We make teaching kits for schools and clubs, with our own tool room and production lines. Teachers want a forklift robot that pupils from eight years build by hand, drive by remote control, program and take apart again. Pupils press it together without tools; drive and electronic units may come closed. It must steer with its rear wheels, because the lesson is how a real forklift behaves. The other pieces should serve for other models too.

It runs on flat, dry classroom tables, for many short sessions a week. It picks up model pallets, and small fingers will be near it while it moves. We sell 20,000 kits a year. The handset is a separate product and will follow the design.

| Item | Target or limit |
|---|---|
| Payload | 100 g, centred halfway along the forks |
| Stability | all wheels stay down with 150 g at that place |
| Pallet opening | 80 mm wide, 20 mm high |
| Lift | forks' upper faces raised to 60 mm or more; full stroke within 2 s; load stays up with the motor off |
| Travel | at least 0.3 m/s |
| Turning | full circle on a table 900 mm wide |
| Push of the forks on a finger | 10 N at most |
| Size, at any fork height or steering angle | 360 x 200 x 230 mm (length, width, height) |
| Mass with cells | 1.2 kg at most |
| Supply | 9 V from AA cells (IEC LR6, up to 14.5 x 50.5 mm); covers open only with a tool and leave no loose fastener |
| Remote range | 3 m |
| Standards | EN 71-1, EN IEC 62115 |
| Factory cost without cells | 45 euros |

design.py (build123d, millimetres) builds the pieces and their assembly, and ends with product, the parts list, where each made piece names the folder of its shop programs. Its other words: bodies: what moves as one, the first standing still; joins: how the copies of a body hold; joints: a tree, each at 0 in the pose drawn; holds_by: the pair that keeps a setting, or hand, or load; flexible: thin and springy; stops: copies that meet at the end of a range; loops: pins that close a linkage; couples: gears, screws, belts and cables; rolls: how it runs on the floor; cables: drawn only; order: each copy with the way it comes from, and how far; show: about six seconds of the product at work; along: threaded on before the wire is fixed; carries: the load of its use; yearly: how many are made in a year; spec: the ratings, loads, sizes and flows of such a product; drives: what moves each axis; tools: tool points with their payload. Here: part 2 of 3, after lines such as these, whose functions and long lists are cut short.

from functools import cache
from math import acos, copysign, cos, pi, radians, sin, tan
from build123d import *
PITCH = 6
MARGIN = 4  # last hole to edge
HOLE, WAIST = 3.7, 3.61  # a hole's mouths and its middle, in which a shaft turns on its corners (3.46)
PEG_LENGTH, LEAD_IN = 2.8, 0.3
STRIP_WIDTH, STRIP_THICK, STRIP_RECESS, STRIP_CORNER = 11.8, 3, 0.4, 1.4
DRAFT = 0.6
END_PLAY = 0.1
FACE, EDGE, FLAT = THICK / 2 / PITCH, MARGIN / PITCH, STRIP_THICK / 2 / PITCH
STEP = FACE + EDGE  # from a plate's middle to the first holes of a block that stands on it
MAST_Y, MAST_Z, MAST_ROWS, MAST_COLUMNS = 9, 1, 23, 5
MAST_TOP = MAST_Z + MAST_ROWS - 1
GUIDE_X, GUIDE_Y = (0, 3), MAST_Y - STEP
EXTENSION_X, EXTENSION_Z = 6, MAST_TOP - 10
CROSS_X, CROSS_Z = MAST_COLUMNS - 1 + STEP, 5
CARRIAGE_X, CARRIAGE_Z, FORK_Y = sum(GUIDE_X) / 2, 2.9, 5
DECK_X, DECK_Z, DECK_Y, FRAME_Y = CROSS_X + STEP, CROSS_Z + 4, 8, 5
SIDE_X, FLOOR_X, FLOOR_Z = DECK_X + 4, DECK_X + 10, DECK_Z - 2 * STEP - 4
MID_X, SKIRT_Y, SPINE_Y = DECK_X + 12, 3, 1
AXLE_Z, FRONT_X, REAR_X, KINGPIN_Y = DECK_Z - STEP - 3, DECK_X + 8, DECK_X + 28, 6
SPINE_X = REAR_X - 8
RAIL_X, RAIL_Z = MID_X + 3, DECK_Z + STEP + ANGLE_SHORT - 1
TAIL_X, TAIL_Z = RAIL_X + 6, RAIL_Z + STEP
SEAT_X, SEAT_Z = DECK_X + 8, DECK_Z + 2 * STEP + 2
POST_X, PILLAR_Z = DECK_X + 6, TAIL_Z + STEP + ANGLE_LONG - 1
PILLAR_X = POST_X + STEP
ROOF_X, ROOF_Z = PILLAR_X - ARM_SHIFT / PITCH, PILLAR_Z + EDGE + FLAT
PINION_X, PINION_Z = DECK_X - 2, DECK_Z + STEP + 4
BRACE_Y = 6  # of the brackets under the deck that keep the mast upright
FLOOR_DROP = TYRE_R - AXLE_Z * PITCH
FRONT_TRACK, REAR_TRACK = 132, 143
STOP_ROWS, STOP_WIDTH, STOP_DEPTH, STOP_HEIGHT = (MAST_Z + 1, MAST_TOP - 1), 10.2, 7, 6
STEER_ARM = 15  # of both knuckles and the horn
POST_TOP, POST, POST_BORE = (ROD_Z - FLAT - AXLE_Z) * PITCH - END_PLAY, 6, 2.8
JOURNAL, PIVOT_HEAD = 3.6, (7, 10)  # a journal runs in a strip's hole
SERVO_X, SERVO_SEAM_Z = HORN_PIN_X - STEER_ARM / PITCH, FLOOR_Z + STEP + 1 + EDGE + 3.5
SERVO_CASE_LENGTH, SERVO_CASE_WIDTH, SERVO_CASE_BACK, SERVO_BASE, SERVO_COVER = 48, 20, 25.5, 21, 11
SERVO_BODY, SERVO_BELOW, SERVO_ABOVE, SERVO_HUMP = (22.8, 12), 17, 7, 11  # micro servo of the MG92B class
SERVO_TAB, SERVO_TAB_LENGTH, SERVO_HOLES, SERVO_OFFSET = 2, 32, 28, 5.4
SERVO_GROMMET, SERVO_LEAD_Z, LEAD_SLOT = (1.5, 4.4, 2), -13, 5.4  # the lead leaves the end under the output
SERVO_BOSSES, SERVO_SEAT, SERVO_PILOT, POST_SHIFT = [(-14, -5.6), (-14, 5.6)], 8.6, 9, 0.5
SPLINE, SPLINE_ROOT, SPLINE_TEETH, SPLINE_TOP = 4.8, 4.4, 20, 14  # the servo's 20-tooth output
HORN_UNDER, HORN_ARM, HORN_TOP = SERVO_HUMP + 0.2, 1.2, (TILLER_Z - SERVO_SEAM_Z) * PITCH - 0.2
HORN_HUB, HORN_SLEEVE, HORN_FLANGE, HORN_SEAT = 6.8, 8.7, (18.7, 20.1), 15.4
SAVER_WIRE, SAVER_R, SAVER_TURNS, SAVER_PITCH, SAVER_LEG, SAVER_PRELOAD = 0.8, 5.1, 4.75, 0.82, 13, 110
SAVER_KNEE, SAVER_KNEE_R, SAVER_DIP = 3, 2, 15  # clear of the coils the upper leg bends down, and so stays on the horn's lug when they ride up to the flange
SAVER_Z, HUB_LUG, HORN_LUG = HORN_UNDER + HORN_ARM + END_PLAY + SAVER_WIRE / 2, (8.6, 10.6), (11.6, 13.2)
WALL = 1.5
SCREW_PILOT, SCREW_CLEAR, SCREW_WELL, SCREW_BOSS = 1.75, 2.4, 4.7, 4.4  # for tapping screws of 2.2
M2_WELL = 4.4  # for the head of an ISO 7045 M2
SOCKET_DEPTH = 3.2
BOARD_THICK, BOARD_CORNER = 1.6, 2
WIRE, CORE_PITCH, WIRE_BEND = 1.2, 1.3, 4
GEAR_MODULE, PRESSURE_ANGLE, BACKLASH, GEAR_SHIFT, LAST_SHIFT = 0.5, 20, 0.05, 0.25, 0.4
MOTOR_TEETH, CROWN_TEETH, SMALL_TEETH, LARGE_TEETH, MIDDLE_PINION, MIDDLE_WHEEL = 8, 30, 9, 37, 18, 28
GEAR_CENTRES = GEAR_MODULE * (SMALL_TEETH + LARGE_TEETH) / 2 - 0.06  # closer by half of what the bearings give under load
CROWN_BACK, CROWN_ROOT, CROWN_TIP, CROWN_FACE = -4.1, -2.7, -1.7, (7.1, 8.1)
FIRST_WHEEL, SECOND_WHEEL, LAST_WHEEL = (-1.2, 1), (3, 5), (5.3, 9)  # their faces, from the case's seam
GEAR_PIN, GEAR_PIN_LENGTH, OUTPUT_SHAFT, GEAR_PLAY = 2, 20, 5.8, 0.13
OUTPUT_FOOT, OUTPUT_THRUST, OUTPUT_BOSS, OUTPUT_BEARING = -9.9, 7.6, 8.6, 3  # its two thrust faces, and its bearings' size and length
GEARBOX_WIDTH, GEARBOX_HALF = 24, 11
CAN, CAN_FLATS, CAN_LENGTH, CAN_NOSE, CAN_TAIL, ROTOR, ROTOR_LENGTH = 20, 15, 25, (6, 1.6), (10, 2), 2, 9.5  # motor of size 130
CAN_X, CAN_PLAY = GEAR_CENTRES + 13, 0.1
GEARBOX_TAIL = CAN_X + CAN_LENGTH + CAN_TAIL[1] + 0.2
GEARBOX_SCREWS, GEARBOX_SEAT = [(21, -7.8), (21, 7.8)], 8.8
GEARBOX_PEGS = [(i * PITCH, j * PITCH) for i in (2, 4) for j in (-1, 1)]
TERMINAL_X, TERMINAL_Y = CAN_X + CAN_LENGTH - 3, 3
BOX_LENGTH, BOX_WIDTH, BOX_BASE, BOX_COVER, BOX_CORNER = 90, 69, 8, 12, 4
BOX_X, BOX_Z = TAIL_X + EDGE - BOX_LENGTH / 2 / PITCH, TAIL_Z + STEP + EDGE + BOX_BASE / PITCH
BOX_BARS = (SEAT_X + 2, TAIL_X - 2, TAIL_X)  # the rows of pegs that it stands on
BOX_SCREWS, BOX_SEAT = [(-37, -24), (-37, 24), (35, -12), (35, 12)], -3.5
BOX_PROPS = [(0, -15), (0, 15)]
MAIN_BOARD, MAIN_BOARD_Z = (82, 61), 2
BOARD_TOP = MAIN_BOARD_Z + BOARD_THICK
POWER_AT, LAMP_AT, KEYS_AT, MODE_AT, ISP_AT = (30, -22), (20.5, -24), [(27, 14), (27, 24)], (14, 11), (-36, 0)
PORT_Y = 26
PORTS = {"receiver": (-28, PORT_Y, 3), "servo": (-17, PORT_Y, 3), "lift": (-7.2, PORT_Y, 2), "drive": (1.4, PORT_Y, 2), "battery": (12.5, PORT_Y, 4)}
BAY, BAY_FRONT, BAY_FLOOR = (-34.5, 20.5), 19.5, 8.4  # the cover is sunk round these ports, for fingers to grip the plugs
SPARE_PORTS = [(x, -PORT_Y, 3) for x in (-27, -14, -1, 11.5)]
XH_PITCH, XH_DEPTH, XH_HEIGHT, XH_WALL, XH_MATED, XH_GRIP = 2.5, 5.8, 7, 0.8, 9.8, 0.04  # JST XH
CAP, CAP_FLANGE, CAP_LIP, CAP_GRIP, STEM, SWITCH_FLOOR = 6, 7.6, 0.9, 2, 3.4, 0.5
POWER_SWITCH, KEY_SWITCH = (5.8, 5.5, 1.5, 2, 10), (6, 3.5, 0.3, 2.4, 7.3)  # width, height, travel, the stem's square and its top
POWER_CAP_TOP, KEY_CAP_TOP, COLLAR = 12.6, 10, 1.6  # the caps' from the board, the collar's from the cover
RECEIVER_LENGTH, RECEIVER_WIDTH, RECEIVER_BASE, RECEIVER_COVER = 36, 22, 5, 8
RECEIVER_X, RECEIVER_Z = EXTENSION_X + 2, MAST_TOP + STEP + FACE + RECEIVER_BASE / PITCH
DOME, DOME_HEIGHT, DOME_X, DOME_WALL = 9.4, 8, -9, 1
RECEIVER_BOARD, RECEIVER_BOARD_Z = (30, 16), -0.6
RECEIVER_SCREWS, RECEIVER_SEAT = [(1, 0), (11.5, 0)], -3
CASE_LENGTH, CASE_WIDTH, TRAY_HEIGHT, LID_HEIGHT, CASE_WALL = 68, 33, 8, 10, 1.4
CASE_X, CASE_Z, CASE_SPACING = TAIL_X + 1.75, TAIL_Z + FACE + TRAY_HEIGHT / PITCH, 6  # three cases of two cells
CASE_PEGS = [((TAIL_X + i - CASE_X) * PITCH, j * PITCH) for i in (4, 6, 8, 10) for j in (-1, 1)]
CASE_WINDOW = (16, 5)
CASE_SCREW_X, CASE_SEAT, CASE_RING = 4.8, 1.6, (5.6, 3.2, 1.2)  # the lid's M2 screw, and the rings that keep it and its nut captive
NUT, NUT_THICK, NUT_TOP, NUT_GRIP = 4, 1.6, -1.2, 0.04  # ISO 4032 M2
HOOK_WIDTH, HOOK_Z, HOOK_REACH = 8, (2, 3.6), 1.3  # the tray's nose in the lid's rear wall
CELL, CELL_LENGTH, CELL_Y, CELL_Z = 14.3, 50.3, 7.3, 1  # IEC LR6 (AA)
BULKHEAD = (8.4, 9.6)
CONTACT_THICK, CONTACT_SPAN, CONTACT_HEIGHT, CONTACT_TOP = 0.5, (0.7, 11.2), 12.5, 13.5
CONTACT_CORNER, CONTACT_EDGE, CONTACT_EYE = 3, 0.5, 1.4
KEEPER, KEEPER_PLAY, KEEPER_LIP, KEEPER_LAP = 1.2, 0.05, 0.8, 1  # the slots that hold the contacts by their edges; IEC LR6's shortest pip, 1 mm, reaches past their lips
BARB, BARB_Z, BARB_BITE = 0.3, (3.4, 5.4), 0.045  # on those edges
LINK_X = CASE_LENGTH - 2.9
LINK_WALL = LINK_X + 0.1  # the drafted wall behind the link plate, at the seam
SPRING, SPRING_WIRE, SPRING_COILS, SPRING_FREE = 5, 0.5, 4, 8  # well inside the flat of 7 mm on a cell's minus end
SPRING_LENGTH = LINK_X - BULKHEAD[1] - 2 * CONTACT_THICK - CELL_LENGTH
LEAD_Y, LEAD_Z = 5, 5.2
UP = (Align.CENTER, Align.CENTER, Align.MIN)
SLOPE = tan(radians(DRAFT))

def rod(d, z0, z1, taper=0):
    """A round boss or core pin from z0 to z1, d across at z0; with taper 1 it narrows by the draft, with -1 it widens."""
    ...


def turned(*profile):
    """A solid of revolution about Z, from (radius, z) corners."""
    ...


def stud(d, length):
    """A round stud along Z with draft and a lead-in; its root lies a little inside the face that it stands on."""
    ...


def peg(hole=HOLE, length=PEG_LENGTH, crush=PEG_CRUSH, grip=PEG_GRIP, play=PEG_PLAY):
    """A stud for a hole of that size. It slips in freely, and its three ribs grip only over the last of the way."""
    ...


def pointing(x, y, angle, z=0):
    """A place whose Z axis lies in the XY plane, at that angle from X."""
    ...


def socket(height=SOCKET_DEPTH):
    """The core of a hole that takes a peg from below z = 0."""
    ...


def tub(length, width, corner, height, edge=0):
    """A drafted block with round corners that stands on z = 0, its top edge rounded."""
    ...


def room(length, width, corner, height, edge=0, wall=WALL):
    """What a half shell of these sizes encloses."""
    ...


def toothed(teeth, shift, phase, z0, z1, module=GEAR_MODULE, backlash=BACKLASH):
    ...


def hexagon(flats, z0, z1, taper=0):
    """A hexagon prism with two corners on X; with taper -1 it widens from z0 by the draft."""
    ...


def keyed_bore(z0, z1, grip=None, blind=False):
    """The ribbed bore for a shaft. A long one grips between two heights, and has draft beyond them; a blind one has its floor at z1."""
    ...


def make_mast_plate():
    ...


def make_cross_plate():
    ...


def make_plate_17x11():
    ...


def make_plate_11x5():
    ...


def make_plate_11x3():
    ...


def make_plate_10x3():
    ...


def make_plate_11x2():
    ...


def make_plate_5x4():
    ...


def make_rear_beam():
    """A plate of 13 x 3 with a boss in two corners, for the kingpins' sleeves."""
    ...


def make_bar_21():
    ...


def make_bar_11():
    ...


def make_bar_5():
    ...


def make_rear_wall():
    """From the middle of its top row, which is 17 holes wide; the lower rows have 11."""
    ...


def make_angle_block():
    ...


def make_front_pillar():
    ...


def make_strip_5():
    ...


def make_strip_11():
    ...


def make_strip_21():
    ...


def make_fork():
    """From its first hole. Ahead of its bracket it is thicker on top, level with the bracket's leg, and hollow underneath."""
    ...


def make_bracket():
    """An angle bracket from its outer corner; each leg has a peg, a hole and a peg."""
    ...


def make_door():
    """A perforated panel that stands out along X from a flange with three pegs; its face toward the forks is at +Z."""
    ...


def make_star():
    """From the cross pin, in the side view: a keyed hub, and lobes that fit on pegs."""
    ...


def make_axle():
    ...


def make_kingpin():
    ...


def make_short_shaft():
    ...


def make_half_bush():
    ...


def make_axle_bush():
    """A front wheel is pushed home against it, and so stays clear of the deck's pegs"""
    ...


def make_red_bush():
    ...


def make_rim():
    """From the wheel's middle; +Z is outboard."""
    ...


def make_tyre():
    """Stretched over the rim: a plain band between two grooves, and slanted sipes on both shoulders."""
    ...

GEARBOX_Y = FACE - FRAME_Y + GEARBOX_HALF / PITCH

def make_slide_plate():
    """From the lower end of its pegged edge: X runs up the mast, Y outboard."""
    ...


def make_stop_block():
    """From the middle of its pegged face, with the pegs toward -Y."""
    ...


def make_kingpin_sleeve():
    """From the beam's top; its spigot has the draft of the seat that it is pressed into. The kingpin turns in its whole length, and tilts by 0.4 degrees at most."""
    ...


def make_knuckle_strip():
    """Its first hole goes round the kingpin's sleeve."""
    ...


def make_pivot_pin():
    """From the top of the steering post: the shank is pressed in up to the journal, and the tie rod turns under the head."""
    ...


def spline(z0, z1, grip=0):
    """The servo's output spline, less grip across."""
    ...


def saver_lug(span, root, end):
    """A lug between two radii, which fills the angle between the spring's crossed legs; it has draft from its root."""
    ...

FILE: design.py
def make_horn():
    """It turns on the hub when the spring gives."""
    arm_top, top = HORN_UNDER + HORN_ARM, HORN_FLANGE[0] - END_PLAY
    with BuildPart() as part:
        with BuildSketch(Plane.XY.offset(HORN_UNDER)):
            SlotCenterPoint(((STEER_ARM - 2) / 2, 0), (STEER_ARM - 2, 0), 2 * SAVER_R + SAVER_WIRE)
        extrude(amount=HORN_ARM)
        add([rod(HORN_SLEEVE, arm_top, top, 1), saver_lug(HORN_LUG, arm_top, HORN_TOP)])
        with Locations((STEER_ARM, 0)):
            add(rod(POST_BORE + 2, arm_top, HORN_TOP, 1))
            add(rod(POST_BORE, HORN_UNDER, HORN_TOP - WALL, 1), mode=Mode.SUBTRACT)
        with Locations((STEER_ARM, 0, HORN_TOP)):
            add(stud(JOURNAL, STRIP_THICK + 1))
        add(rod(HORN_HUB + GEAR_PLAY, top, HORN_UNDER, 1), mode=Mode.SUBTRACT)
    return part.part


def make_horn_hub():
    """Screwed onto the servo's spline; its flange keeps the horn and the spring on."""
    with BuildPart() as part:
        with BuildSketch(Plane.XY.offset(HORN_FLANGE[0])):
            SlotCenterPoint((SAVER_R, 0), (2 * SAVER_R, 0), 2 * SAVER_R + SAVER_WIRE)
            Circle(HUB_LUG[1] + 0.2, mode=Mode.INTERSECT)
        extrude(amount=HORN_FLANGE[1] - HORN_FLANGE[0])
        add([rod(HORN_HUB, HORN_FLANGE[0], HORN_UNDER, 1), saver_lug(HUB_LUG, HORN_FLANGE[0], HORN_UNDER + HORN_ARM + 2 * END_PLAY)])
        add([spline(HORN_UNDER, SPLINE_TOP, 0.03), rod(2.2, SPLINE_TOP, HORN_SEAT), rod(M2_WELL, HORN_SEAT, HORN_FLANGE[1], -1)], mode=Mode.SUBTRACT)
    return part.part


def upper_leg():
    """The spring's upper leg along Z; from its knee it dips toward -X."""
    with BuildPart() as part:
        with BuildLine(Plane.XZ) as way:
            FilletPolyline((0, 0), (0, SAVER_KNEE), ((SAVER_KNEE - SAVER_LEG) * tan(radians(SAVER_DIP)), SAVER_LEG), radius=SAVER_KNEE_R)
        with BuildSketch():
            Circle((SAVER_WIRE - 0.02) / 2)
        sweep(path=way.line)
    return part.part


def make_horn_spring():
    rise = SAVER_TURNS * SAVER_PITCH
    with BuildPart() as part:
        with BuildSketch(Plane.XZ):
            with Locations((SAVER_R, SAVER_Z + rise / 2)):
                SlotCenterToCenter(rise, SAVER_WIRE, rotation=90)
        revolve(axis=Axis.Z)
        for side, z, leg in ((1, SAVER_Z, rod(SAVER_WIRE - 0.02, 0, SAVER_LEG)), (-1, SAVER_Z + rise, upper_leg())):
            with Locations(Rot(0, 0, 45 * side) * pointing(SAVER_R, 0, -90 * side, z)):
                add(leg)
    return part.part


SERVO_TABS = [(SERVO_OFFSET + s * SERVO_HOLES / 2, 0) for s in (-1, 1)]
SERVO_SCREWS = [*SERVO_BOSSES, SERVO_TABS[1]]
SERVO_SOCKETS = [((SPINE_X + k - SERVO_X) * PITCH, s * SPINE_Y * PITCH) for k in (1, 3, 5, 7) for s in (1, -1)]
SERVO_CASE = (SERVO_CASE_LENGTH, SERVO_CASE_WIDTH, 2)
SERVO_MIDDLE, SERVO_CASE_FRONT = SERVO_CASE_BACK - SERVO_CASE_LENGTH / 2, SERVO_CASE_BACK - SERVO_CASE_LENGTH
SERVO_NOSE = SERVO_OFFSET - SERVO_BODY[0] / 2
SERVO_POSTS = [*SERVO_BOSSES, (SERVO_TABS[1][0] + POST_SHIFT, 0)]  # the last stands back from the servo's end


def make_servo():
    """Bought, from its output axis at the underside of its tabs."""
    with BuildPart() as part:
        with Locations((SERVO_OFFSET, 0, -SERVO_BELOW)):
            Box(*SERVO_BODY, SERVO_BELOW + SERVO_ABOVE, align=UP)
        with Locations((SERVO_OFFSET, 0)):
            Box(SERVO_TAB_LENGTH, SERVO_BODY[1], SERVO_TAB, align=UP)
        with Locations((SERVO_NOSE, 0, SERVO_LEAD_Z)):
            Box(*SERVO_GROMMET, align=(Align.MAX, Align.CENTER, Align.CENTER))
        add(rod(SERVO_BODY[1] - 0.4, SERVO_ABOVE, SERVO_HUMP))
        add(rod(SPLINE + 0.1, SERVO_ABOVE - 4, SERVO_HUMP), mode=Mode.SUBTRACT)
        with Locations(*SERVO_TABS):
            add(rod(SCREW_CLEAR, 0, SERVO_TAB), mode=Mode.SUBTRACT)
    return part.part


def make_servo_output():
    with BuildPart() as part:
        add([rod(SPLINE, SERVO_ABOVE - 3.9, SERVO_HUMP + 0.1), spline(SERVO_HUMP + 0.1, SPLINE_TOP)])
        add(rod(2, SPLINE_TOP - 6, SPLINE_TOP), mode=Mode.SUBTRACT)
    return part.part


def lead_notch(x, y, wide, deep):
    """A drafted notch for a lead in an end wall at x, from the seam to the height deep."""
    with BuildPart() as part:
        with BuildSketch():
            with Locations((x, y)):
                Rectangle(2 * WALL + 1, wide)
        extrude(amount=abs(deep), dir=(0, 0, deep), taper=2 * DRAFT)
    return part.part


def servo_notch():
    return lead_notch(SERVO_CASE_FRONT, 0, 3 * CORE_PITCH + 0.5, -WIRE - 0.2)


def side_webs(x, thick, inner, z0, z1):
    """Two webs in the servo's case at x, from y = inner out into its side walls; they thicken by the draft from z0 to z1."""
    outer = SERVO_CASE_WIDTH / 2 - WALL + 0.2
    with BuildPart() as part:
        with BuildSketch(Plane.XY.offset(z0)):
            with Locations(*[(x, s * (inner + outer) / 2) for s in (1, -1)]):
                Rectangle(thick, outer - inner)
        extrude(amount=abs(z1 - z0), dir=(0, 0, z1 - z0), taper=-DRAFT)
    return part.part


def make_servo_base():
    """From the servo's axis at the seam. One tab lies on a post; the other on two webs, between which the lead goes down."""
    floor = WALL / 2 - SERVO_BASE
    with BuildPart() as part:
        with Locations(Location((SERVO_MIDDLE, 0, 0), (180, 0, 0))):
            add(tub(*SERVO_CASE, SERVO_BASE))
            add(room(*SERVO_CASE, SERVO_BASE), mode=Mode.SUBTRACT)
        with Locations(*SERVO_POSTS):
            add(rod(SCREW_BOSS + 0.4, 0, floor, -1))
        add([side_webs(SERVO_BOSSES[0][0], SCREW_BOSS, SERVO_BOSSES[1][1], 0, floor), side_webs(SERVO_TABS[0][0], 1, LEAD_SLOT / 2, 0, floor)])
        with Locations(*[(x, y, -SERVO_BASE) for x, y in SERVO_SOCKETS]):
            add(rod(HOLE + 2.2, WALL / 2, SOCKET_DEPTH))
            add(socket(), mode=Mode.SUBTRACT)
        with Locations(*SERVO_SCREWS):
            add(rod(SCREW_PILOT + 0.05, 0, -SERVO_PILOT, 1), mode=Mode.SUBTRACT)
        with Locations(*SERVO_POSTS):
            add(rod(SCREW_CLEAR, -SERVO_PILOT - 1, -SERVO_BASE, -1), mode=Mode.SUBTRACT)
        add(servo_notch(), mode=Mode.SUBTRACT)
    return part.part


def screw_well(seat, face):
    """The recess for a screw's head, from its seat out to the case's face."""
    return rod(SCREW_WELL, seat, face, -1)


def make_servo_cover():
    """It presses on both tabs, and centres the servo by the hump."""
    roof = SERVO_COVER - WALL / 2
    with BuildPart() as part:
        with Locations((SERVO_MIDDLE, 0)):
            add(tub(*SERVO_CASE, SERVO_COVER, 1))
            add(room(*SERVO_CASE, SERVO_COVER, 1), mode=Mode.SUBTRACT)
        for place, foot in zip(SERVO_POSTS, (0, 0, SERVO_TAB)):
            with Locations(place):
                add(rod(SCREW_BOSS + 0.6, foot, roof, -1))
        add([side_webs(SERVO_BOSSES[0][0], SCREW_BOSS, SERVO_BOSSES[1][1], 0, roof), side_webs(SERVO_TABS[0][0], 1, LEAD_SLOT / 2, SERVO_TAB, roof)])
        with Locations(*SERVO_SCREWS):
            add(rod(SCREW_WELL + 2, SERVO_SEAT - 1.2, roof))
            add([rod(SCREW_CLEAR + 0.2, 0, SERVO_SEAT, 1), screw_well(SERVO_SEAT, SERVO_COVER)], mode=Mode.SUBTRACT)
        add(rod(SERVO_BODY[1], SERVO_COVER - WALL, SERVO_COVER), mode=Mode.SUBTRACT)
    return part.part


# ================================================================ gearmotor
# Its case and the gears on the output axis are drawn from that axis at the case's seam, with the motor toward +X; the other pieces are drawn on their own axes.
def output_shaft_d(z):
    """The output gear's hollow shaft, which has draft from its wheel toward the base."""
    return OUTPUT_SHAFT - 2 * SLOPE * (LAST_WHEEL[0] - z)


def gearbox_body(inset, height):
    with BuildPart() as part:
        with BuildSketch() as face:
            with Locations((GEARBOX_TAIL - inset, 0)):
                Rectangle(GEARBOX_TAIL + GEARBOX_WIDTH / 2 - 2 * inset, GEARBOX_WIDTH - 2 * inset, align=(Align.MAX, Align.CENTER))
            fillet(face.vertices().group_by(Axis.X)[0], GEARBOX_WIDTH / 2 - inset - 0.5)
        extrude(amount=height, taper=DRAFT)
    return part.part


def gearbox_half():
    """The half above the seam, with the motor's cradle."""
    inside = GEARBOX_HALF - WALL
    with BuildPart() as part:
        add(gearbox_body(0, GEARBOX_HALF))
        add(gearbox_body(WALL, inside), mode=Mode.SUBTRACT)
        with BuildSketch():
            with Locations((CAN_X - CAN_PLAY - 0.6, 0)):
                Rectangle(1.2, GEARBOX_WIDTH - WALL)
        extrude(amount=inside + 0.2, taper=-DRAFT)
        with Locations(*[(CAN_X + x, 0, CAN_FLATS / 2) for x in (5, 16)]):
            Box(1.2, GEARBOX_WIDTH - WALL, inside - CAN_FLATS / 2 + 0.2, align=UP)
        with Locations(*GEARBOX_SCREWS):
            add(rod(SCREW_BOSS + 0.6, 0, inside + 0.2, -1))
        with BuildSketch():  # webs that tie the bosses to the walls
            with Locations(*[(x, y + copysign(WALL, y)) for x, y in GEARBOX_SCREWS]):
                Rectangle(SCREW_BOSS, 2 * WALL)
        extrude(amount=inside + 0.2, taper=-DRAFT)
        with Locations(pointing(0, 0, 0)):
            add([rod(CAN_NOSE[0] + CAN_PLAY, CAN_X - 3, CAN_X), rod(CAN_TAIL[0] + CAN_PLAY, CAN_X + CAN_LENGTH, GEARBOX_TAIL + 1)], mode=Mode.SUBTRACT)
    return part.part


GEAR_PIN_TOP = GEARBOX_HALF - 0.2


def make_gearbox_base():
    """The output's bearing has a lip that takes its thrust. It rises as a rest for the first gear, and is cut away there beside the crown."""
    inside, rest, lip = GEARBOX_HALF - WALL, FIRST_WHEEL[0] - END_PLAY, OUTPUT_FOOT - END_PLAY
    neck = lip + OUTPUT_BEARING
    with BuildPart() as part:
        add(gearbox_half(), rotation=(180, 0, 0))
        add(rod(OUTPUT_BOSS, rest, -inside - 0.2, -1))
        with Locations((GEAR_CENTRES, 0)):
            add(rod(2 * CROWN_FACE[1] + 1.4, rest, CROWN_BACK - 0.5, 1), mode=Mode.SUBTRACT)
        add([rod(output_shaft_d(neck) + GEAR_PLAY, neck, lip, 1), rod(OUTPUT_SHAFT + 0.4, rest, neck, 1), rod(HOLE + 0.3, lip, -GEARBOX_HALF)], mode=Mode.SUBTRACT)
        with Locations((GEAR_CENTRES, 0)):
            add(rod(5, CROWN_BACK - END_PLAY, -inside - 0.2, -1))
            add(rod(GEAR_PIN - 0.02, CROWN_BACK, GEAR_PIN_TOP - GEAR_PIN_LENGTH), mode=Mode.SUBTRACT)
        with Locations(*GEARBOX_SCREWS):
            add(rod(SCREW_PILOT + 0.05, 0, 0.5 - inside, 1), mode=Mode.SUBTRACT)
        with Locations(*[Location((x, y, -GEARBOX_HALF), (180, 0, 0)) for x, y in GEARBOX_PEGS]):
            add(peg())
    return part.part


def make_gearbox_cover():
    """The gear pin ends in a blind boss, and so is shut in."""
    inside = GEARBOX_HALF - WALL
    with BuildPart() as part:
        add(gearbox_half())
        with Locations((GEAR_CENTRES, 0)):
            add(rod(4.4, LAST_WHEEL[1] + 3 * END_PLAY, GEARBOX_HALF + 1))
            add(rod(GEAR_PIN + 0.05, LAST_WHEEL[1], GEARBOX_HALF), mode=Mode.SUBTRACT)
        add(rod(OUTPUT_BOSS, OUTPUT_THRUST + 2 * END_PLAY, inside + 0.2))
        add(rod(OUTPUT_SHAFT + GEAR_PLAY, OUTPUT_THRUST, GEARBOX_HALF), mode=Mode.SUBTRACT)
        with Locations(*GEARBOX_SCREWS):
            add(rod(SCREW_WELL + 2.2, GEARBOX_SEAT - 1.2, inside + 0.2))
            add([rod(SCREW_CLEAR + 0.2, 0, GEARBOX_SEAT, 1), screw_well(GEARBOX_SEAT, GEARBOX_HALF)], mode=Mode.SUBTRACT)
        with Locations(*[(TERMINAL_X, s * TERMINAL_Y) for s in (1, -1)]):
            add(rod(WIRE + 0.8, inside, GEARBOX_HALF), mode=Mode.SUBTRACT)
    return part.part


def make_motor():
    """Bought, from its front face, with the shaft along +Z and the flats toward Y."""
    with BuildPart() as part:
        with BuildSketch():
            Circle(CAN / 2)
            Rectangle(CAN, CAN_FLATS, mode=Mode.INTERSECT)
        extrude(amount=-CAN_LENGTH)
        add([rod(CAN_NOSE[0], 0, CAN_NOSE[1]), rod(CAN_TAIL[0], -CAN_LENGTH, -CAN_LENGTH - CAN_TAIL[1])])
        add(rod(ROTOR + 0.06, 1 - CAN_LENGTH, CAN_NOSE[1]), mode=Mode.SUBTRACT)
        with Locations(*[(s * TERMINAL_Y, CAN_FLATS / 2, CAN_X - TERMINAL_X) for s in (1, -1)]):
            Box(2, 0.8, 3)
    return part.part


def make_motor_shaft():
    return rod(ROTOR, 1.1 - CAN_LENGTH, ROTOR_LENGTH)


def make_motor_pinion():
    """In the motor's frame, over the crown's teeth; it is pressed on until it is flush with the shaft's end."""
    z0, bore = CAN_X - GEAR_CENTRES - CROWN_FACE[1] - 1, (ROTOR - 0.04) / 2
    with BuildPart() as part:
        add(toothed(MOTOR_TEETH, GEAR_SHIFT, -90, z0, ROTOR_LENGTH))
        add(turned((0, z0), (bore + 0.15, z0), (bore, z0 + LEAD_IN), (bore, ROTOR_LENGTH), (0, ROTOR_LENGTH)), mode=Mode.SUBTRACT)
    return part.part


def make_crown_gear():
    """On the pin: the crown, and the pinion that drives the first wheel."""
    inner, outer = CROWN_FACE
    shoulder, top = FIRST_WHEEL[0] - 3 * END_PLAY, FIRST_WHEEL[1] + 0.4
    with BuildPart() as part:
        add([rod(2 * outer + 0.1, CROWN_BACK, CROWN_ROOT), rod(6.2, CROWN_ROOT, shoulder)])
        with BuildPart(mode=Mode.PRIVATE) as tooth:
            with BuildSketch(Plane.YZ.offset(inner)):
                Polygon((-0.51, CROWN_ROOT), (0.51, CROWN_ROOT), (0.18, CROWN_TIP), (-0.18, CROWN_TIP), align=None)
            extrude(amount=outer - inner)
        with PolarLocations(0, CROWN_TEETH, start_angle=180 / CROWN_TEETH):
            add(tooth.part)
        add(toothed(SMALL_TEETH, GEAR_SHIFT, 180, shoulder, top))
        add(rod(GEAR_PIN + GEAR_PLAY, CROWN_BACK, top), mode=Mode.SUBTRACT)
    return part.part


def make_first_gear():
    """It runs free on the output shaft."""
    top = LAST_WHEEL[0] - END_PLAY
    with BuildPart() as part:
        add(toothed(LARGE_TEETH, -GEAR_SHIFT, 180 / LARGE_TEETH, *FIRST_WHEEL))
        add(toothed(MIDDLE_PINION, 0, 180 / MIDDLE_PINION, FIRST_WHEEL[1], top))
        add(rod(output_shaft_d(FIRST_WHEEL[0]) + GEAR_PLAY, FIRST_WHEEL[0], top, -1), mode=Mode.SUBTRACT)
    return part.part


def make_second_gear():
    """It runs on the pin, over the crown gear."""
    foot, top = FIRST_WHEEL[1] + 0.4 + END_PLAY, LAST_WHEEL[1] + 2 * END_PLAY
    with BuildPart() as part:
        add(rod(4.6, foot, SECOND_WHEEL[0]))
        add(toothed(MIDDLE_WHEEL, 0, 180, *SECOND_WHEEL))
        add(toothed(SMALL_TEETH, LAST_SHIFT, 180, SECOND_WHEEL[1], top))
        add(rod(GEAR_PIN + GEAR_PLAY, foot, top), mode=Mode.SUBTRACT)
    return part.part


def make_output_gear():
    """The last wheel on its hollow shaft, which takes a hexagon shaft from either side. The cover's bearing reaches into its recess."""
    end = GEARBOX_HALF - 0.2
    with BuildPart() as part:
        add(toothed(LARGE_TEETH, -LAST_SHIFT, 180 / LARGE_TEETH, *LAST_WHEEL))
        add(rod(OUTPUT_BOSS + 4, OUTPUT_THRUST, LAST_WHEEL[1]), mode=Mode.SUBTRACT)
        add([rod(OUTPUT_SHAFT, LAST_WHEEL[0], OUTPUT_FOOT, 1), rod(OUTPUT_SHAFT, OUTPUT_THRUST, end, 1)])
        chamfer(part.edges().group_by(Axis.Z)[0] + part.edges().group_by(Axis.Z)[-1], LEAD_IN)
        add(keyed_bore(OUTPUT_FOOT, end, (LAST_WHEEL[0], end - 0.6)), mode=Mode.SUBTRACT)
    return part.part


# ================================================================ controller
# Its pieces are drawn from the middle of the seam.
BOX = (BOX_LENGTH, BOX_WIDTH, BOX_CORNER)
BOX_EDGE = 3
BOX_SOCKETS = [((x - BOX_X) * PITCH, j * PITCH) for x in BOX_BARS for j in range(-FRAME_Y, FRAME_Y + 1, 2)]


def port_size(poles):
    return (poles + 1) * XH_PITCH - 0.1, XH_DEPTH


def make_controller_base():
    floor = WALL / 2 - BOX_BASE
    with BuildPart() as part:
        with Locations(Rot(180, 0, 0)):
            add(tub(*BOX, BOX_BASE))
            add(room(*BOX, BOX_BASE), mode=Mode.SUBTRACT)
        with Locations(*[(x, y, -BOX_BASE) for x, y in BOX_SOCKETS]):
            add(rod(HOLE + 2.2, WALL / 2, SOCKET_DEPTH))
            add(socket(), mode=Mode.SUBTRACT)
        with Locations(*BOX_PROPS):
            add(rod(2.6, MAIN_BOARD_Z, floor, -1))
        with Locations(*BOX_SCREWS):
            add([rod(SCREW_BOSS + 0.4, MAIN_BOARD_Z, BOX_SEAT, -1), rod(SCREW_WELL + 2.4, BOX_SEAT + 1.4, floor, -1)])
            add([rod(SCREW_CLEAR, BOX_SEAT, MAIN_BOARD_Z, -1), screw_well(BOX_SEAT, -BOX_BASE)], mode=Mode.SUBTRACT)
    return part.part


def port_bay(more=0):
    """The step in the cover's far side, and more all round."""
    with BuildPart() as part:
        with BuildSketch(Plane.XY.offset(BAY_FLOOR - more)):
            with Locations((sum(BAY) / 2, BAY_FRONT - more)):
                RectangleRounded(BAY[1] - BAY[0] + 2 * more, BOX_WIDTH / 2, 1 + more, align=(Align.CENTER, Align.MIN))
        extrude(amount=BOX_COVER, taper=-DRAFT)
    return part.part


def cover_room(wall=WALL):
    """What the cover encloses."""
    with BuildPart() as part:
        add(room(*BOX, BOX_COVER, BOX_EDGE, wall))
        add(port_bay(wall), mode=Mode.SUBTRACT)
    return part.part

def make_controller_cover():
    inside, collar = BOX_COVER - WALL, BOX_COVER + COLLAR
    ends = [x + s * (port_size(poles)[0] / 2 + 0.4) for x, _, poles in PORTS.values() for s in (1, -1)]
    with BuildPart() as part:
        add(tub(*BOX, BOX_COVER, BOX_EDGE))
        add([cover_room(), port_bay()], mode=Mode.SUBTRACT)
        with Locations(*BOX_SCREWS):
            add(rod(SCREW_BOSS, BOARD_TOP, inside + 0.2, -1))
            add(rod(SCREW_PILOT + 0.05, BOARD_TOP, inside + 0.3, 1), mode=Mode.SUBTRACT)
        with Locations(POWER_AT):
            add(rod(CAP_FLANGE + 2.6, BOX_COVER - 0.5, collar, 1))
            add(rod(CAP_FLANGE + 0.6, inside, collar - CAP_LIP, 1), mode=Mode.SUBTRACT)
        with Locations(POWER_AT, *KEYS_AT):
            add(rod(CAP + 0.4, inside, collar, 1), mode=Mode.SUBTRACT)
        with BuildSketch(Plane.XY.offset(BAY_FLOOR)):
            with Locations(((min(ends) + max(ends)) / 2, PORT_Y)):
                Rectangle(max(ends) - min(ends), XH_DEPTH + 0.8)
        extrude(amount=-WALL - 0.1, mode=Mode.SUBTRACT)
        with BuildSketch(Plane.XY.offset(BOX_COVER)):
            for port in SPARE_PORTS:
                with Locations(port[:2]):
                    Rectangle(*[size + 0.8 for size in port_size(port[2])])
            with Locations(MODE_AT):
                Rectangle(9, 12)
            with Locations(ISP_AT):
                Rectangle(6.4, 9)
            with Locations(LAMP_AT):
                Circle(1.7)
        extrude(amount=-WALL - 0.1, mode=Mode.SUBTRACT)
    return part.part


def bare_board(size, holes):
    with BuildPart() as part:
        with BuildSketch():
            RectangleRounded(*size, BOARD_CORNER)
            with Locations(*holes):
                Circle(SCREW_CLEAR / 2, mode=Mode.SUBTRACT)
        extrude(amount=BOARD_THICK)
    return part.part


def make_main_board():
    return bare_board(MAIN_BOARD, BOX_SCREWS)


def make_socket(poles):
    """Bought: a JST XH header, standing on the board."""
    length, depth = port_size(poles)
    with BuildPart() as part:
        Box(length, depth, XH_HEIGHT, align=UP)
        with Locations((0, 0, 2)):
            Box(length - 2 * XH_WALL, depth - 2 * XH_WALL, XH_HEIGHT, align=UP, mode=Mode.SUBTRACT)
            with Locations((0, depth / 2)):
                Box(1.2, 2 * XH_WALL + 0.2, XH_HEIGHT, align=UP, mode=Mode.SUBTRACT)
    return part.part


def make_plug(poles):
    """Bought: a JST XH housing with its key, as it sits in the header."""
    length, depth = port_size(poles)
    with BuildPart() as part:
        with Locations((0, 0, 2)):
            Box(length - 2 * XH_WALL + XH_GRIP, depth - 2 * XH_WALL + XH_GRIP, XH_MATED - 2, align=UP)
            with Locations((0, depth / 2 - XH_WALL)):
                Box(1, 2 * XH_WALL, XH_MATED - 2, align=UP)
        with Locations((0, 0, XH_MATED - 1)):
            Box(length, depth - 2 * XH_WALL + XH_GRIP, 1, align=UP)
    return part.part


def make_switch(width, height, travel, square, top):
    """Bought: the body of a push switch, standing on the board."""
    with BuildPart() as part:
        Box(width, width, height, align=UP)
        add(rod(STEM + 0.1, SWITCH_FLOOR, height), mode=Mode.SUBTRACT)
    return part.part


def make_stem(width, height, travel, square, top):
    """Its moving part, with the square head for a cap."""
    with BuildPart() as part:
        add(rod(STEM, SWITCH_FLOOR + travel, top - CAP_GRIP - 0.2))
        with Locations((0, 0, top)):
            Box(square, square, CAP_GRIP + 0.2, align=(Align.CENTER, Align.CENTER, Align.MAX))
    return part.part


def make_lamp():
    """Bought: a 3 mm LED on its spacer, standing on the board."""
    top = BOX_COVER - BOARD_TOP + 1.6
    with BuildPart() as part:
        add([rod(4, 0, top - 5), rod(3, top - 5, top)])
        fillet(part.edges().group_by(Axis.Z)[-1], 1.4)
    return part.part


def cap(square, stem_top, top):
    """A button from the board's face, pressed onto its stem's square head. Its flange keeps it under the cover."""
    foot = stem_top - CAP_GRIP
    with BuildPart() as part:
        add(rod(CAP, foot, top, 1))
        fillet(part.edges().group_by(Axis.Z)[-1], 0.5)
        add(rod(CAP_FLANGE, foot, foot + CAP_LIP))
        with Locations((0, 0, foot)):
            Box(square - 0.05, square - 0.05, CAP_GRIP, align=UP, mode=Mode.SUBTRACT)
        chamfer(part.faces().sort_by(Axis.Z)[0].inner_wires().edges(), LEAD_IN)
        add(rod(square - 0.6, stem_top, top - 1.5), mode=Mode.SUBTRACT)
    return part.part


def make_power_button():
    return cap(*POWER_SWITCH[-2:], POWER_CAP_TOP)


def make_key_button():
    return cap(*KEY_SWITCH[-2:], KEY_CAP_TOP)


# ================================================================ receiver
RECEIVER = (RECEIVER_LENGTH, RECEIVER_WIDTH, 1)
RECEIVER_PEGS = [(i * PITCH, j * PITCH) for i in (-2, -1) for j in (-1, 1)]
RECEIVER_PADS_X, RECEIVER_LEAD_Y, RECEIVER_LEAD_Z = 12.5, 5, RECEIVER_BOARD_Z + BOARD_THICK + WIRE / 2


def receiver_notch():
    return lead_notch(RECEIVER_LENGTH / 2, RECEIVER_LEAD_Y, 3 * CORE_PITCH + 0.5, RECEIVER_LEAD_Z + WIRE)


def make_receiver_base():
    with BuildPart() as part:
        with Locations(Rot(180, 0, 0)):
            add(tub(*RECEIVER, RECEIVER_BASE))
            add(room(*RECEIVER, RECEIVER_BASE), mode=Mode.SUBTRACT)
        with Locations(*RECEIVER_SCREWS):
            add(rod(SCREW_WELL + 2.2, RECEIVER_BOARD_Z, WALL / 2 - RECEIVER_BASE))
            add([rod(SCREW_CLEAR, RECEIVER_SEAT, RECEIVER_BOARD_Z), screw_well(RECEIVER_SEAT, -RECEIVER_BASE)], mode=Mode.SUBTRACT)
        with Locations(*[Location((x, y, -RECEIVER_BASE), (180, 0, 0)) for x, y in RECEIVER_PEGS]):
            add(peg())
    return part.part


def make_receiver_cover():
    inside, board = RECEIVER_COVER - WALL, RECEIVER_BOARD_Z + BOARD_THICK
    with BuildPart() as part:
        add(tub(*RECEIVER, RECEIVER_COVER, 0.5))
        add(room(*RECEIVER, RECEIVER_COVER), mode=Mode.SUBTRACT)
        with Locations(*RECEIVER_SCREWS):
            add(rod(SCREW_BOSS, board, inside + 0.2, -1))
            add(rod(SCREW_PILOT + 0.05, board, inside + 0.5, 1), mode=Mode.SUBTRACT)
        with Locations((DOME_X, 0)):
            add(rod(DOME + 0.15, inside, RECEIVER_COVER), mode=Mode.SUBTRACT)
        add(receiver_notch(), mode=Mode.SUBTRACT)
    return part.part


def make_dome():
    """From the cover's inner face: put in from inside, and cemented by its flange."""
    r, top = DOME / 2, WALL + DOME_HEIGHT
    with BuildPart() as part:
        for radius, foot, mode in ((r, 0, Mode.ADD), (r - DOME_WALL, -DOME_WALL, Mode.SUBTRACT)):
            with BuildSketch(Plane.XZ):
                with BuildLine():
                    crown = radius - 0.1
                    Polyline((0, top - r + crown), (0, foot), (radius, foot), (crown, top - r))
                    RadiusArc((crown, top - r), (0, top - r + crown), -crown)
                make_face()
                if mode == Mode.ADD:
                    Rectangle(r + 1.2, DOME_WALL, align=(Align.MIN, Align.MAX))
            revolve(axis=Axis.Z, mode=mode)
    return part.part


def make_receiver_board():
    return bare_board(RECEIVER_BOARD, RECEIVER_SCREWS)


# ================================================================ battery case
# Its pieces are drawn from the middle of the seam's front edge.
def arch(height, inset, x0, x1):
    """Half of the case's body above the seam, less inset all round, from x0 to x1."""
    with BuildPart() as part:
        with BuildSketch():
            with Locations(((x0 + x1) / 2, 0)):
                Rectangle(x1 - x0, CASE_WIDTH - 2 * inset)
        extrude(amount=height - inset, taper=DRAFT)
        fillet(part.edges().filter_by(Axis.X).group_by(Axis.Z)[-1], height - inset - 0.8)
    return part.part


TRAY_FLOOR, HOOK_ROOT = CASE_WALL - TRAY_HEIGHT, CASE_LENGTH - CASE_WALL - 0.15


def keepers():
    """The ribs beside the contacts' edges, each with a lip over the contact's face."""
    inner, outer = CONTACT_SPAN[0] - KEEPER_PLAY, CONTACT_SPAN[1] + KEEPER_PLAY
    slot = CONTACT_THICK + 2 * KEEPER_PLAY
    with BuildPart() as part:
        with BuildSketch(Plane.XY.offset(TRAY_FLOOR - 0.2)):
            for wall, way in ((BULKHEAD[1], 1), (LINK_WALL, -1)):
                back, lip, face = wall - way * 0.4, wall + way * slot, wall + way * (slot + KEEPER_LIP)
                for s in (1, -1):
                    Polygon(*[(x, s * y) for x, y in ((back, outer), (lip, outer), (lip, outer - KEEPER_LAP), (face, outer - KEEPER_LAP), (face, outer + KEEPER), (back, outer + KEEPER))][::way * s], align=None)
            with Locations((BULKHEAD[1] - 0.4, 0)):
                Rectangle(slot + KEEPER_LIP + 0.4, 2 * inner, align=(Align.MIN, Align.CENTER))
            with Locations((BULKHEAD[1] + slot, 0)):
                Rectangle(KEEPER_LIP, 2 * (inner + KEEPER_LAP), align=(Align.MIN, Align.CENTER))
        extrude(amount=-TRAY_FLOOR, taper=DRAFT)
        add(arch(TRAY_HEIGHT, CASE_WALL / 2, 0, CASE_LENGTH).mirror(Plane.XY), mode=Mode.INTERSECT)
    return part.part


def nut_pocket():
    """From the tray's underside; the nut is pressed up to its roof, and a ring cemented under it shuts it in."""
    with BuildPart() as part:
        with Locations(Location((CASE_SCREW_X, 0), (0, 0, 90))):
            add([hexagon(NUT - NUT_GRIP, NUT_TOP - NUT_THICK, NUT_TOP), rod(CASE_RING[0] + 0.05, NUT_TOP - NUT_THICK, -TRAY_HEIGHT, -1)])
    return part.part


def make_battery_tray():
    """Both end walls rise into the lid; the rear one has a nose, over which the lid is slid forward."""
    with BuildPart() as part:
        add(arch(TRAY_HEIGHT, 0, 0, CASE_LENGTH).mirror(Plane.XY))
        for x0, x1 in ((CASE_WALL, BULKHEAD[0]), (BULKHEAD[1] - 0.1, LINK_WALL)):
            add(arch(TRAY_HEIGHT, CASE_WALL, x0, x1).mirror(Plane.XY), mode=Mode.SUBTRACT)
        add([arch(LID_HEIGHT, CASE_WALL + 0.15, x0, x1) for x0, x1 in ((0, CASE_WALL), (LINK_WALL, HOOK_ROOT))])
        with Locations((HOOK_ROOT - 0.2, 0, HOOK_Z[0])):
            Box(HOOK_REACH + 0.2, HOOK_WIDTH, HOOK_Z[1] - HOOK_Z[0], align=(Align.MIN, Align.CENTER, Align.MIN))
        chamfer(part.edges().filter_by(Axis.Y).filter_by_position(Axis.Z, *HOOK_Z).group_by(Axis.X)[-1], LEAD_IN)
        with BuildSketch():
            with Locations(*[(sum(BULKHEAD) / 2, s * CELL_Y) for s in (1, -1)]):
                Rectangle(BULKHEAD[1] - BULKHEAD[0], 2 * (CONTACT_SPAN[1] - CELL_Y))
        extrude(amount=3, taper=DRAFT)
        with BuildSketch(Plane.XY.offset(TRAY_FLOOR - 0.2)):
            with Locations(((BULKHEAD[1] + LINK_X) / 2, 0)):
                Rectangle(LINK_X - BULKHEAD[1] - 6, 3.6)
        extrude(amount=2.3, taper=DRAFT)
        add(keepers())
        with BuildSketch():
            with Locations(((CASE_WALL + BULKHEAD[0]) / 2, 0)):
                Rectangle(BULKHEAD[0] - CASE_WALL + 1, CASE_RING[0] + 2.4)
        extrude(amount=TRAY_FLOOR - 0.2, taper=-DRAFT)
        add(nut_pocket(), mode=Mode.SUBTRACT)
        with Locations((CASE_SCREW_X, 0)):
            add(rod(SCREW_CLEAR, 0, NUT_TOP), mode=Mode.SUBTRACT)
        with BuildSketch(Plane.YZ):
            for s in (1, -1):
                Polygon(*[(s * LEAD_Y + k * w, z) for k, w, z in ((-1, 0.8, LEAD_Z - 0.8), (1, 0.8, LEAD_Z - 0.8), (1, 0.9, LID_HEIGHT), (-1, 0.9, LID_HEIGHT))], align=None)
        extrude(amount=CASE_WALL, mode=Mode.SUBTRACT)
        with Locations(*[Location((x, y, -TRAY_HEIGHT), (180, 0, 0)) for x, y in CASE_PEGS]):
            add(peg())
    return part.part


def hook_window(length):
    """The opening for the tray's nose, from inside the lid's rear wall outward."""
    with BuildPart() as part:
        with Locations((HOOK_ROOT, 0, sum(HOOK_Z) / 2)):
            Box(length, HOOK_WIDTH + 0.4, HOOK_Z[1] - HOOK_Z[0] + 0.3, align=(Align.MIN, Align.CENTER, Align.CENTER))
    return part.part


def make_battery_lid():
    """Open at the front, where it closes over the tray's end wall. The screw's well is deep enough for the screw to rise clear of the tray."""
    inside, (ring, _, ring_thick) = LID_HEIGHT - CASE_WALL, CASE_RING
    with BuildPart() as part:
        add(arch(LID_HEIGHT, 0, 0, CASE_LENGTH))
        add(arch(LID_HEIGHT, CASE_WALL, -1, CASE_LENGTH - CASE_WALL), mode=Mode.SUBTRACT)
        with Locations((CASE_SCREW_X, 0)):
            add(rod(M2_WELL + 2, 0, inside + 0.2, -1))
            add([rod(SCREW_CLEAR, 0, CASE_SEAT), rod(M2_WELL, CASE_SEAT, LID_HEIGHT, -1), rod(ring + 0.05, LID_HEIGHT - ring_thick, LID_HEIGHT)], mode=Mode.SUBTRACT)
        add(hook_window(2 * CASE_WALL), mode=Mode.SUBTRACT)
        with Locations((CASE_LENGTH / 2, 0, LID_HEIGHT)):
            Box(*CASE_WINDOW, 2 * CASE_WALL + 0.2, mode=Mode.SUBTRACT)
    return part.part


def make_screw_ring():
    """Cemented into the lid over the screw's head, where the driver passes through it, and into the tray under the nut"""
    outer, inner, thick = CASE_RING
    return turned((inner / 2, 0), (outer / 2, 0), (outer / 2, thick), (inner / 2 + LEAD_IN, thick), (inner / 2, thick - LEAD_IN))


def contact_edge(y, way, corner, top):
    """A contact's edge at y from foot to top, as corners with their radii. Its barb points along way, and bites into the keeper."""
    tip, relief = y + way * (KEEPER_PLAY + SLOPE * BARB_Z[1] + BARB_BITE), y - way * BARB
    return [(y, 0, corner), (y, BARB_Z[0], 0), (tip, BARB_Z[1], 0), (relief, BARB_Z[1], 0), (relief, top, corner)]


CONTACT_OUTLINE = contact_edge(CONTACT_SPAN[1], 1, CONTACT_CORNER, CONTACT_TOP) + contact_edge(CONTACT_SPAN[0], -1, CONTACT_EDGE, CONTACT_TOP)[::-1]
LINK_OUTLINE = contact_edge(CONTACT_SPAN[1], 1, CONTACT_CORNER, CONTACT_HEIGHT) + contact_edge(-CONTACT_SPAN[1], -1, CONTACT_CORNER, CONTACT_HEIGHT)[::-1]


def contact(outline, eyes=()):
    """Flat, from the case's middle line at the tray's floor."""
    with BuildPart() as part:
        with BuildSketch() as face:
            Polygon(*[(x, y) for x, y, _ in outline], align=None)
            for x, y, radius in outline:
                if radius:
                    fillet(face.vertices().sort_by_distance((x, y))[0], radius)
            for eye in eyes:
                with Locations(eye):
                    Circle(CONTACT_EYE / 2, mode=Mode.SUBTRACT)
        extrude(amount=CONTACT_THICK)
    return part.part


def make_contact_plate():
    """With an eye for its lead"""
    return contact(CONTACT_OUTLINE, [(LEAD_Y, LEAD_Z - TRAY_FLOOR)])


def make_link_plate():
    """It joins the two cells in series"""
    return contact(LINK_OUTLINE)


def make_contact_spring():
    """The room that the coil takes behind its cell, where it presses with 6 N"""
    with BuildPart() as part:
        add(rod(SPRING, 0, SPRING_LENGTH))
        add(rod(SPRING - 2 * SPRING_WIRE, 0, SPRING_LENGTH), mode=Mode.SUBTRACT)
    return part.part


def make_cell():
    r, shoulder = CELL / 2, CELL_LENGTH - 1.2
    return turned((0, 0), (r - 0.4, 0), (r, 0.5), (r, shoulder - 0.5), (r - 0.4, shoulder), (2.55, shoulder), (2.55, CELL_LENGTH), (0, CELL_LENGTH))


# ================================================================ standard parts
def make_tapping_screw(length):
    return turned((0, -length), (0.2, -length), (1.1, 1.76 - length), (1.1, 0), (2.1, 0), (2.1, 1.06), (1.4, 1.83), (0, 1.83))


def make_screw_seal(depth):
    """The epoxy round and over a tapping screw's head, from its seat to the case's face."""
    r = SCREW_WELL / 2
    return turned((2.1, 0), (r, 0), (r, depth), (0, depth), (0, 1.83), (1.4, 1.83), (2.1, 1.06))


def make_machine_screw():
    return turned((0, -6), (0.75, -6), (1, -5.76), (1, 0), (2, 0), (2, 0.72), (1.2, 1.6), (0, 1.6))


def make_nut():
    with BuildPart() as part:
        add(hexagon(NUT, 0, NUT_THICK))
        add(turned((1, 0), (NUT / 2, 0), (NUT / 2 + 0.5, 0.4), (NUT / 2 + 0.5, NUT_THICK - 0.4), (NUT / 2, NUT_THICK), (1, NUT_THICK)), mode=Mode.INTERSECT)
    return part.part


def make_gear_pin():
    r = GEAR_PIN / 2
    return turned((0, 0), (r - 0.2, 0), (r, 0.2), (r, GEAR_PIN_LENGTH - 0.2), (r - 0.2, GEAR_PIN_LENGTH), (0, GEAR_PIN_LENGTH))


# ================================================================ placing
X, Y, Z = Vector(1, 0, 0), Vector(0, 1, 0), Vector(0, 0, 1)
SIDES = (-1, 1)  # near, far
FLIP = Rot(180, 0, 0)


def at(x, y, z):
    """A point of the grid, in millimetres."""
    return Vector(x * PITCH, y * PITCH, z * PITCH + FLOOR_DROP)


def put(x, y, z, u=X, v=Y):
    """A piece's origin on the grid, with its X along u and its Y along v."""
    return Location(Plane(at(x, y, z), x_dir=u, z_dir=u.cross(v)))


def outboard(x, side, y_mm, z=AXLE_Z):
    """On a shaft across the truck, y_mm from its middle, with Z pointing outboard."""
    return put(x, side * y_mm / PITCH, z, X, -side * Z)


def point(place, x=0, y=0, z=0):
    return (place * Pos(x, y, z)).position


DRIVE_UNIT, LIFT_UNIT = put(FRONT_X, GEARBOX_Y, AXLE_Z, -X, Z), put(PINION_X, GEARBOX_Y, PINION_Z, X, -Z)
GEARMOTORS = (DRIVE_UNIT, LIFT_UNIT)
IN_CRADLE = Location(Plane((CAN_X, 0, 0), x_dir=-Y, z_dir=-X))
ON_PIN = Pos(GEAR_CENTRES, 0, 0)
SERVO_UNIT, CONTROLLER, RECEIVER_UNIT = put(SERVO_X, 0, SERVO_SEAM_Z), put(BOX_X, 0, BOX_Z), put(RECEIVER_X, 0, RECEIVER_Z)
CASES = [put(CASE_X, k * CASE_SPACING, CASE_Z) for k in (-1, 0, 1)]
KINGPINS = [put(REAR_X, s * KINGPIN_Y, AXLE_Z) for s in SIDES]
PINION = put(PINION_X, 0, PINION_Z, -X, Z)
ALONG_CASE, BACK_ALONG_CASE = Rot(0, 90, 0), Rot(0, -90, 0)
CELL_FRONT, CELL_BACK = BULKHEAD[1] + CONTACT_THICK, LINK_X - CONTACT_THICK
DECK_EDGE = DECK_Y * PITCH + MARGIN

if __name__ == "__main__":
    mast_plate, plate_17x11, plate_11x5, plate_11x3 = make_mast_plate(), make_plate_17x11(), make_plate_11x5(), make_plate_11x3()
    plate_10x3, plate_11x2, bar_21, bar_11, bar_5 = make_plate_10x3(), make_plate_11x2(), make_bar_21(), make_bar_11(), make_bar_5()
    angle_block, front_pillar, bracket, door = make_angle_block(), make_front_pillar(), make_bracket(), make_door()
    strip_5, strip_11, strip_21, fork = make_strip_5(), make_strip_11(), make_strip_21(), make_fork()
    slide_plate, stop_block, pivot_pin, axle_bush = make_slide_plate(), make_stop_block(), make_pivot_pin(), make_axle_bush()
    plate_5x4, star, axle, kingpin_sleeve, knuckle_strip = make_plate_5x4(), make_star(), make_axle(), make_kingpin_sleeve(), make_knuckle_strip()
    machine_screw, nut, screw_ring = make_machine_screw(), make_nut(), make_screw_ring()
    gearbox_seal, servo_seal = make_screw_seal(GEARBOX_HALF - GEARBOX_SEAT), make_screw_seal(SERVO_COVER - SERVO_SEAT)
    controller_seal, receiver_seal = make_screw_seal(BOX_BASE + BOX_SEAT), make_screw_seal(RECEIVER_BASE + RECEIVER_SEAT)
    rim, tyre, half_bush, red_bush, kingpin, short_shaft = make_rim(), make_tyre(), make_half_bush(), make_red_bush(), make_kingpin(), make_short_shaft()
    gearbox_base, gearbox_cover, motor, motor_shaft, gear_pin = make_gearbox_base(), make_gearbox_cover(), make_motor(), make_motor_shaft(), make_gear_pin()
    motor_pinion, crown_gear, first_gear, second_gear, output_gear = make_motor_pinion(), make_crown_gear(), make_first_gear(), make_second_gear(), make_output_gear()
    tray, lid, cell, spring, contact_plate, link_plate = make_battery_tray(), make_battery_lid(), make_cell(), make_contact_spring(), make_contact_plate(), make_link_plate()
    screws = {length: make_tapping_screw(length) for length in (9.5, 13, 16)}
    sockets, plugs = {n: make_socket(n) for n in (2, 3)}, {n: make_plug(n) for n in (2, 3)}
    key_switch, key_stem, key_button = make_switch(*KEY_SWITCH), make_stem(*KEY_SWITCH), make_key_button()
    ports = lambda poles: [CONTROLLER * Pos(*p[:2], BOARD_TOP) for p in PORTS.values() if p[2] == poles]
    wheels = [outboard(x, s, track / 2) for x, track in ((FRONT_X, FRONT_TRACK), (REAR_X, REAR_TRACK)) for s in SIDES]
    upright = Location(Plane((0, 0, TRAY_FLOOR), x_dir=Y, z_dir=X))
    assembly = Compound(children=[
        put(FLOOR_X, FRAME_Y, FLOOR_Z, X, -Y) * plate_17x11,  # Floor plate-1
        put(REAR_X + 2, -KINGPIN_Y, FLOOR_Z, Y, -X) * make_rear_beam(),  # Rear beam-1
        *[put(SPINE_X, s * SPINE_Y, FLOOR_Z + STEP + 1, X, -Z) * plate_11x2 for s in SIDES],  # Spine plate
        *[put(TAIL_X, s * SPINE_Y, FLOOR_Z - STEP, X, -Z) * bar_11 for s in SIDES],  # Keel bar
        *[put(SIDE_X + 10, s * FRAME_Y, FLOOR_Z + STEP, -X, Z) * plate_11x5 for s in SIDES],  # Side plate
        *[put(MID_X + 11, s * SKIRT_Y, DECK_Z - STEP - 2, -X, Z) * plate_11x3 for s in SIDES],  # Skirt plate
        put(MID_X + 4, -SKIRT_Y - FACE, DECK_Z - FACE, -Z, -Y) * bracket,  # Skirt bracket-1
        put(DECK_X, -DECK_Y, DECK_Z, Y, X) * plate_17x11,  # Front deck-1
        put(MID_X + 4, -FRAME_Y, DECK_Z, Y, -X) * plate_11x5,  # Middle deck-1
        put(TAIL_X, DECK_Y, TAIL_Z, -Y, X) * plate_17x11,  # Rear deck-1
        put(TAIL_X + 10 + STEP, 0, RAIL_Z, Y, Z) * make_rear_wall(),  # Rear wall-1
        put(CROSS_X, -11, CROSS_Z, Y, Z) * make_cross_plate(),  # Cross plate-1
        *[put(RAIL_X, s * FRAME_Y, RAIL_Z, X, -Z) * angle_block for s in SIDES],  # Middle rail
        *[put(TAIL_X + 10, s * DECK_Y, RAIL_Z, -X, -Z) * angle_block for s in SIDES],  # Rear rail
        *[put(x, -FRAME_Y, DECK_Z + STEP, Y, Z) * plate_11x3 for x in (SEAT_X, SEAT_X + 4)],  # Shelf leg
        put(SEAT_X, -FRAME_Y - EDGE - FLAT, DECK_Z + STEP + 1, X, Z) * strip_5,  # Shelf tie-1
        put(SEAT_X, -FRAME_Y, SEAT_Z, Y, X) * plate_11x5,  # Shelf-1
        put(BOX_BARS[0], -FRAME_Y, SEAT_Z + STEP, Y, Z) * plate_11x3,  # Controller rest-1
        put(BOX_BARS[1], -FRAME_Y, TAIL_Z, Y, -X) * plate_11x3,  # Seat plate-1
        *[put(x, -FRAME_Y, TAIL_Z + STEP, Y, Z) * bar_11 for x in BOX_BARS[1:]],  # Seat bar
        *[put(POST_X, s * DECK_Y, DECK_Z + STEP, Z, -s * Y) * angle_block for s in SIDES],  # Cab post
        *[put(PILLAR_X, s * DECK_Y, PILLAR_Z, -Z, X) * front_pillar for s in SIDES],  # Front pillar
        *[put(TAIL_X, s * DECK_Y, PILLAR_Z, -Z, -X) * angle_block for s in SIDES],  # Rear pillar
        *[put(PILLAR_X + EDGE + FLAT, s * DECK_Y, PILLAR_Z - 8, Z, Y) * strip_5 for s in SIDES],  # Door strip
        *[put(TAIL_X + EDGE + FLAT, s * DECK_Y, TAIL_Z + STEP, Z, Y) * strip_11 for s in SIDES],  # Pillar strip
        *[put(PILLAR_X, s * (DECK_Y + FACE), PILLAR_Z - 8, s * Y, -s * Z) * door for s in SIDES],  # Door
        *[put(ROOF_X + 2, s * DECK_Y, z) * strip_11 for z in (PILLAR_Z - EDGE - FLAT, ROOF_Z) for s in SIDES],  # Roof side strip
        *[put(x, -10, ROOF_Z, Y, X) * strip_21 for x in (ROOF_X, TAIL_X)],  # Roof cross strip
        *[put(0, s * MAST_Y, MAST_Z, Z, X) * mast_plate for s in SIDES],  # Mast plate
        *[put(x, s * GUIDE_Y, MAST_Z + 1, Z, s * Y) * bar_21 for s in SIDES for x in GUIDE_X],  # Guide bar
        *[put(x, s * (GUIDE_Y - EDGE - FLAT), z, Z, X) * strip_11 for s in SIDES for x in GUIDE_X for z in (MAST_Z, EXTENSION_Z)],  # Guide strip
        *[put(CARRIAGE_X, s * (MAST_Y - FACE), z, X, -s * Y) * stop_block for s in SIDES for z in STOP_ROWS],  # Stop block
        *[put(EXTENSION_X, s * MAST_Y, EXTENSION_Z, Z, X) * plate_11x3 for s in SIDES],  # Mast extension
        *[put(EXTENSION_X - 3, s * (MAST_Y + STEP), z, X, s * Y) * bar_5 for s in SIDES for z in (EXTENSION_Z, MAST_TOP)],  # Tie bar
        *[put(CROSS_X - FACE, s * (MAST_Y + FACE), CROSS_Z + 2, -X, s * Y) * bracket for s in SIDES],  # Mast bracket
        *[put(CROSS_X + FACE, s * BRACE_Y, DECK_Z - FACE, X, -Z) * bracket for s in SIDES],  # Mast brace
        put(EXTENSION_X + 2 + STEP, -10, MAST_TOP, Y, -Z) * bar_21,  # Top bar-1
        put(EXTENSION_X, -10, MAST_TOP + STEP, Y, X) * plate_10x3,  # Top plate-1
        put(EXTENSION_X + 2, 1, MAST_TOP + STEP, Y, -X) * plate_10x3,  # Top plate-2
        *[put(CARRIAGE_X, k * FORK_Y, CARRIAGE_Z, Z, -X) * bar_21 for k in (-1, 0, 1)],  # Carriage bar
        *[put(CARRIAGE_X, s * y, CARRIAGE_Z + 9, Z, s * Y) * bar_11 for s in SIDES for y in (FORK_Y - STEP, STEP)],  # Upper slat
        *[put(CARRIAGE_X, s * y, CARRIAGE_Z + 2, Z, s * Y) * bar_5 for s in SIDES for y in (FORK_Y - STEP, STEP)],  # Lower slat
        *[put(CARRIAGE_X, -FORK_Y, z, Y, way) * bar_11 for z, way in ((CARRIAGE_Z - STEP, -X), (CARRIAGE_Z + 20 + STEP, X))],  # Carriage cap
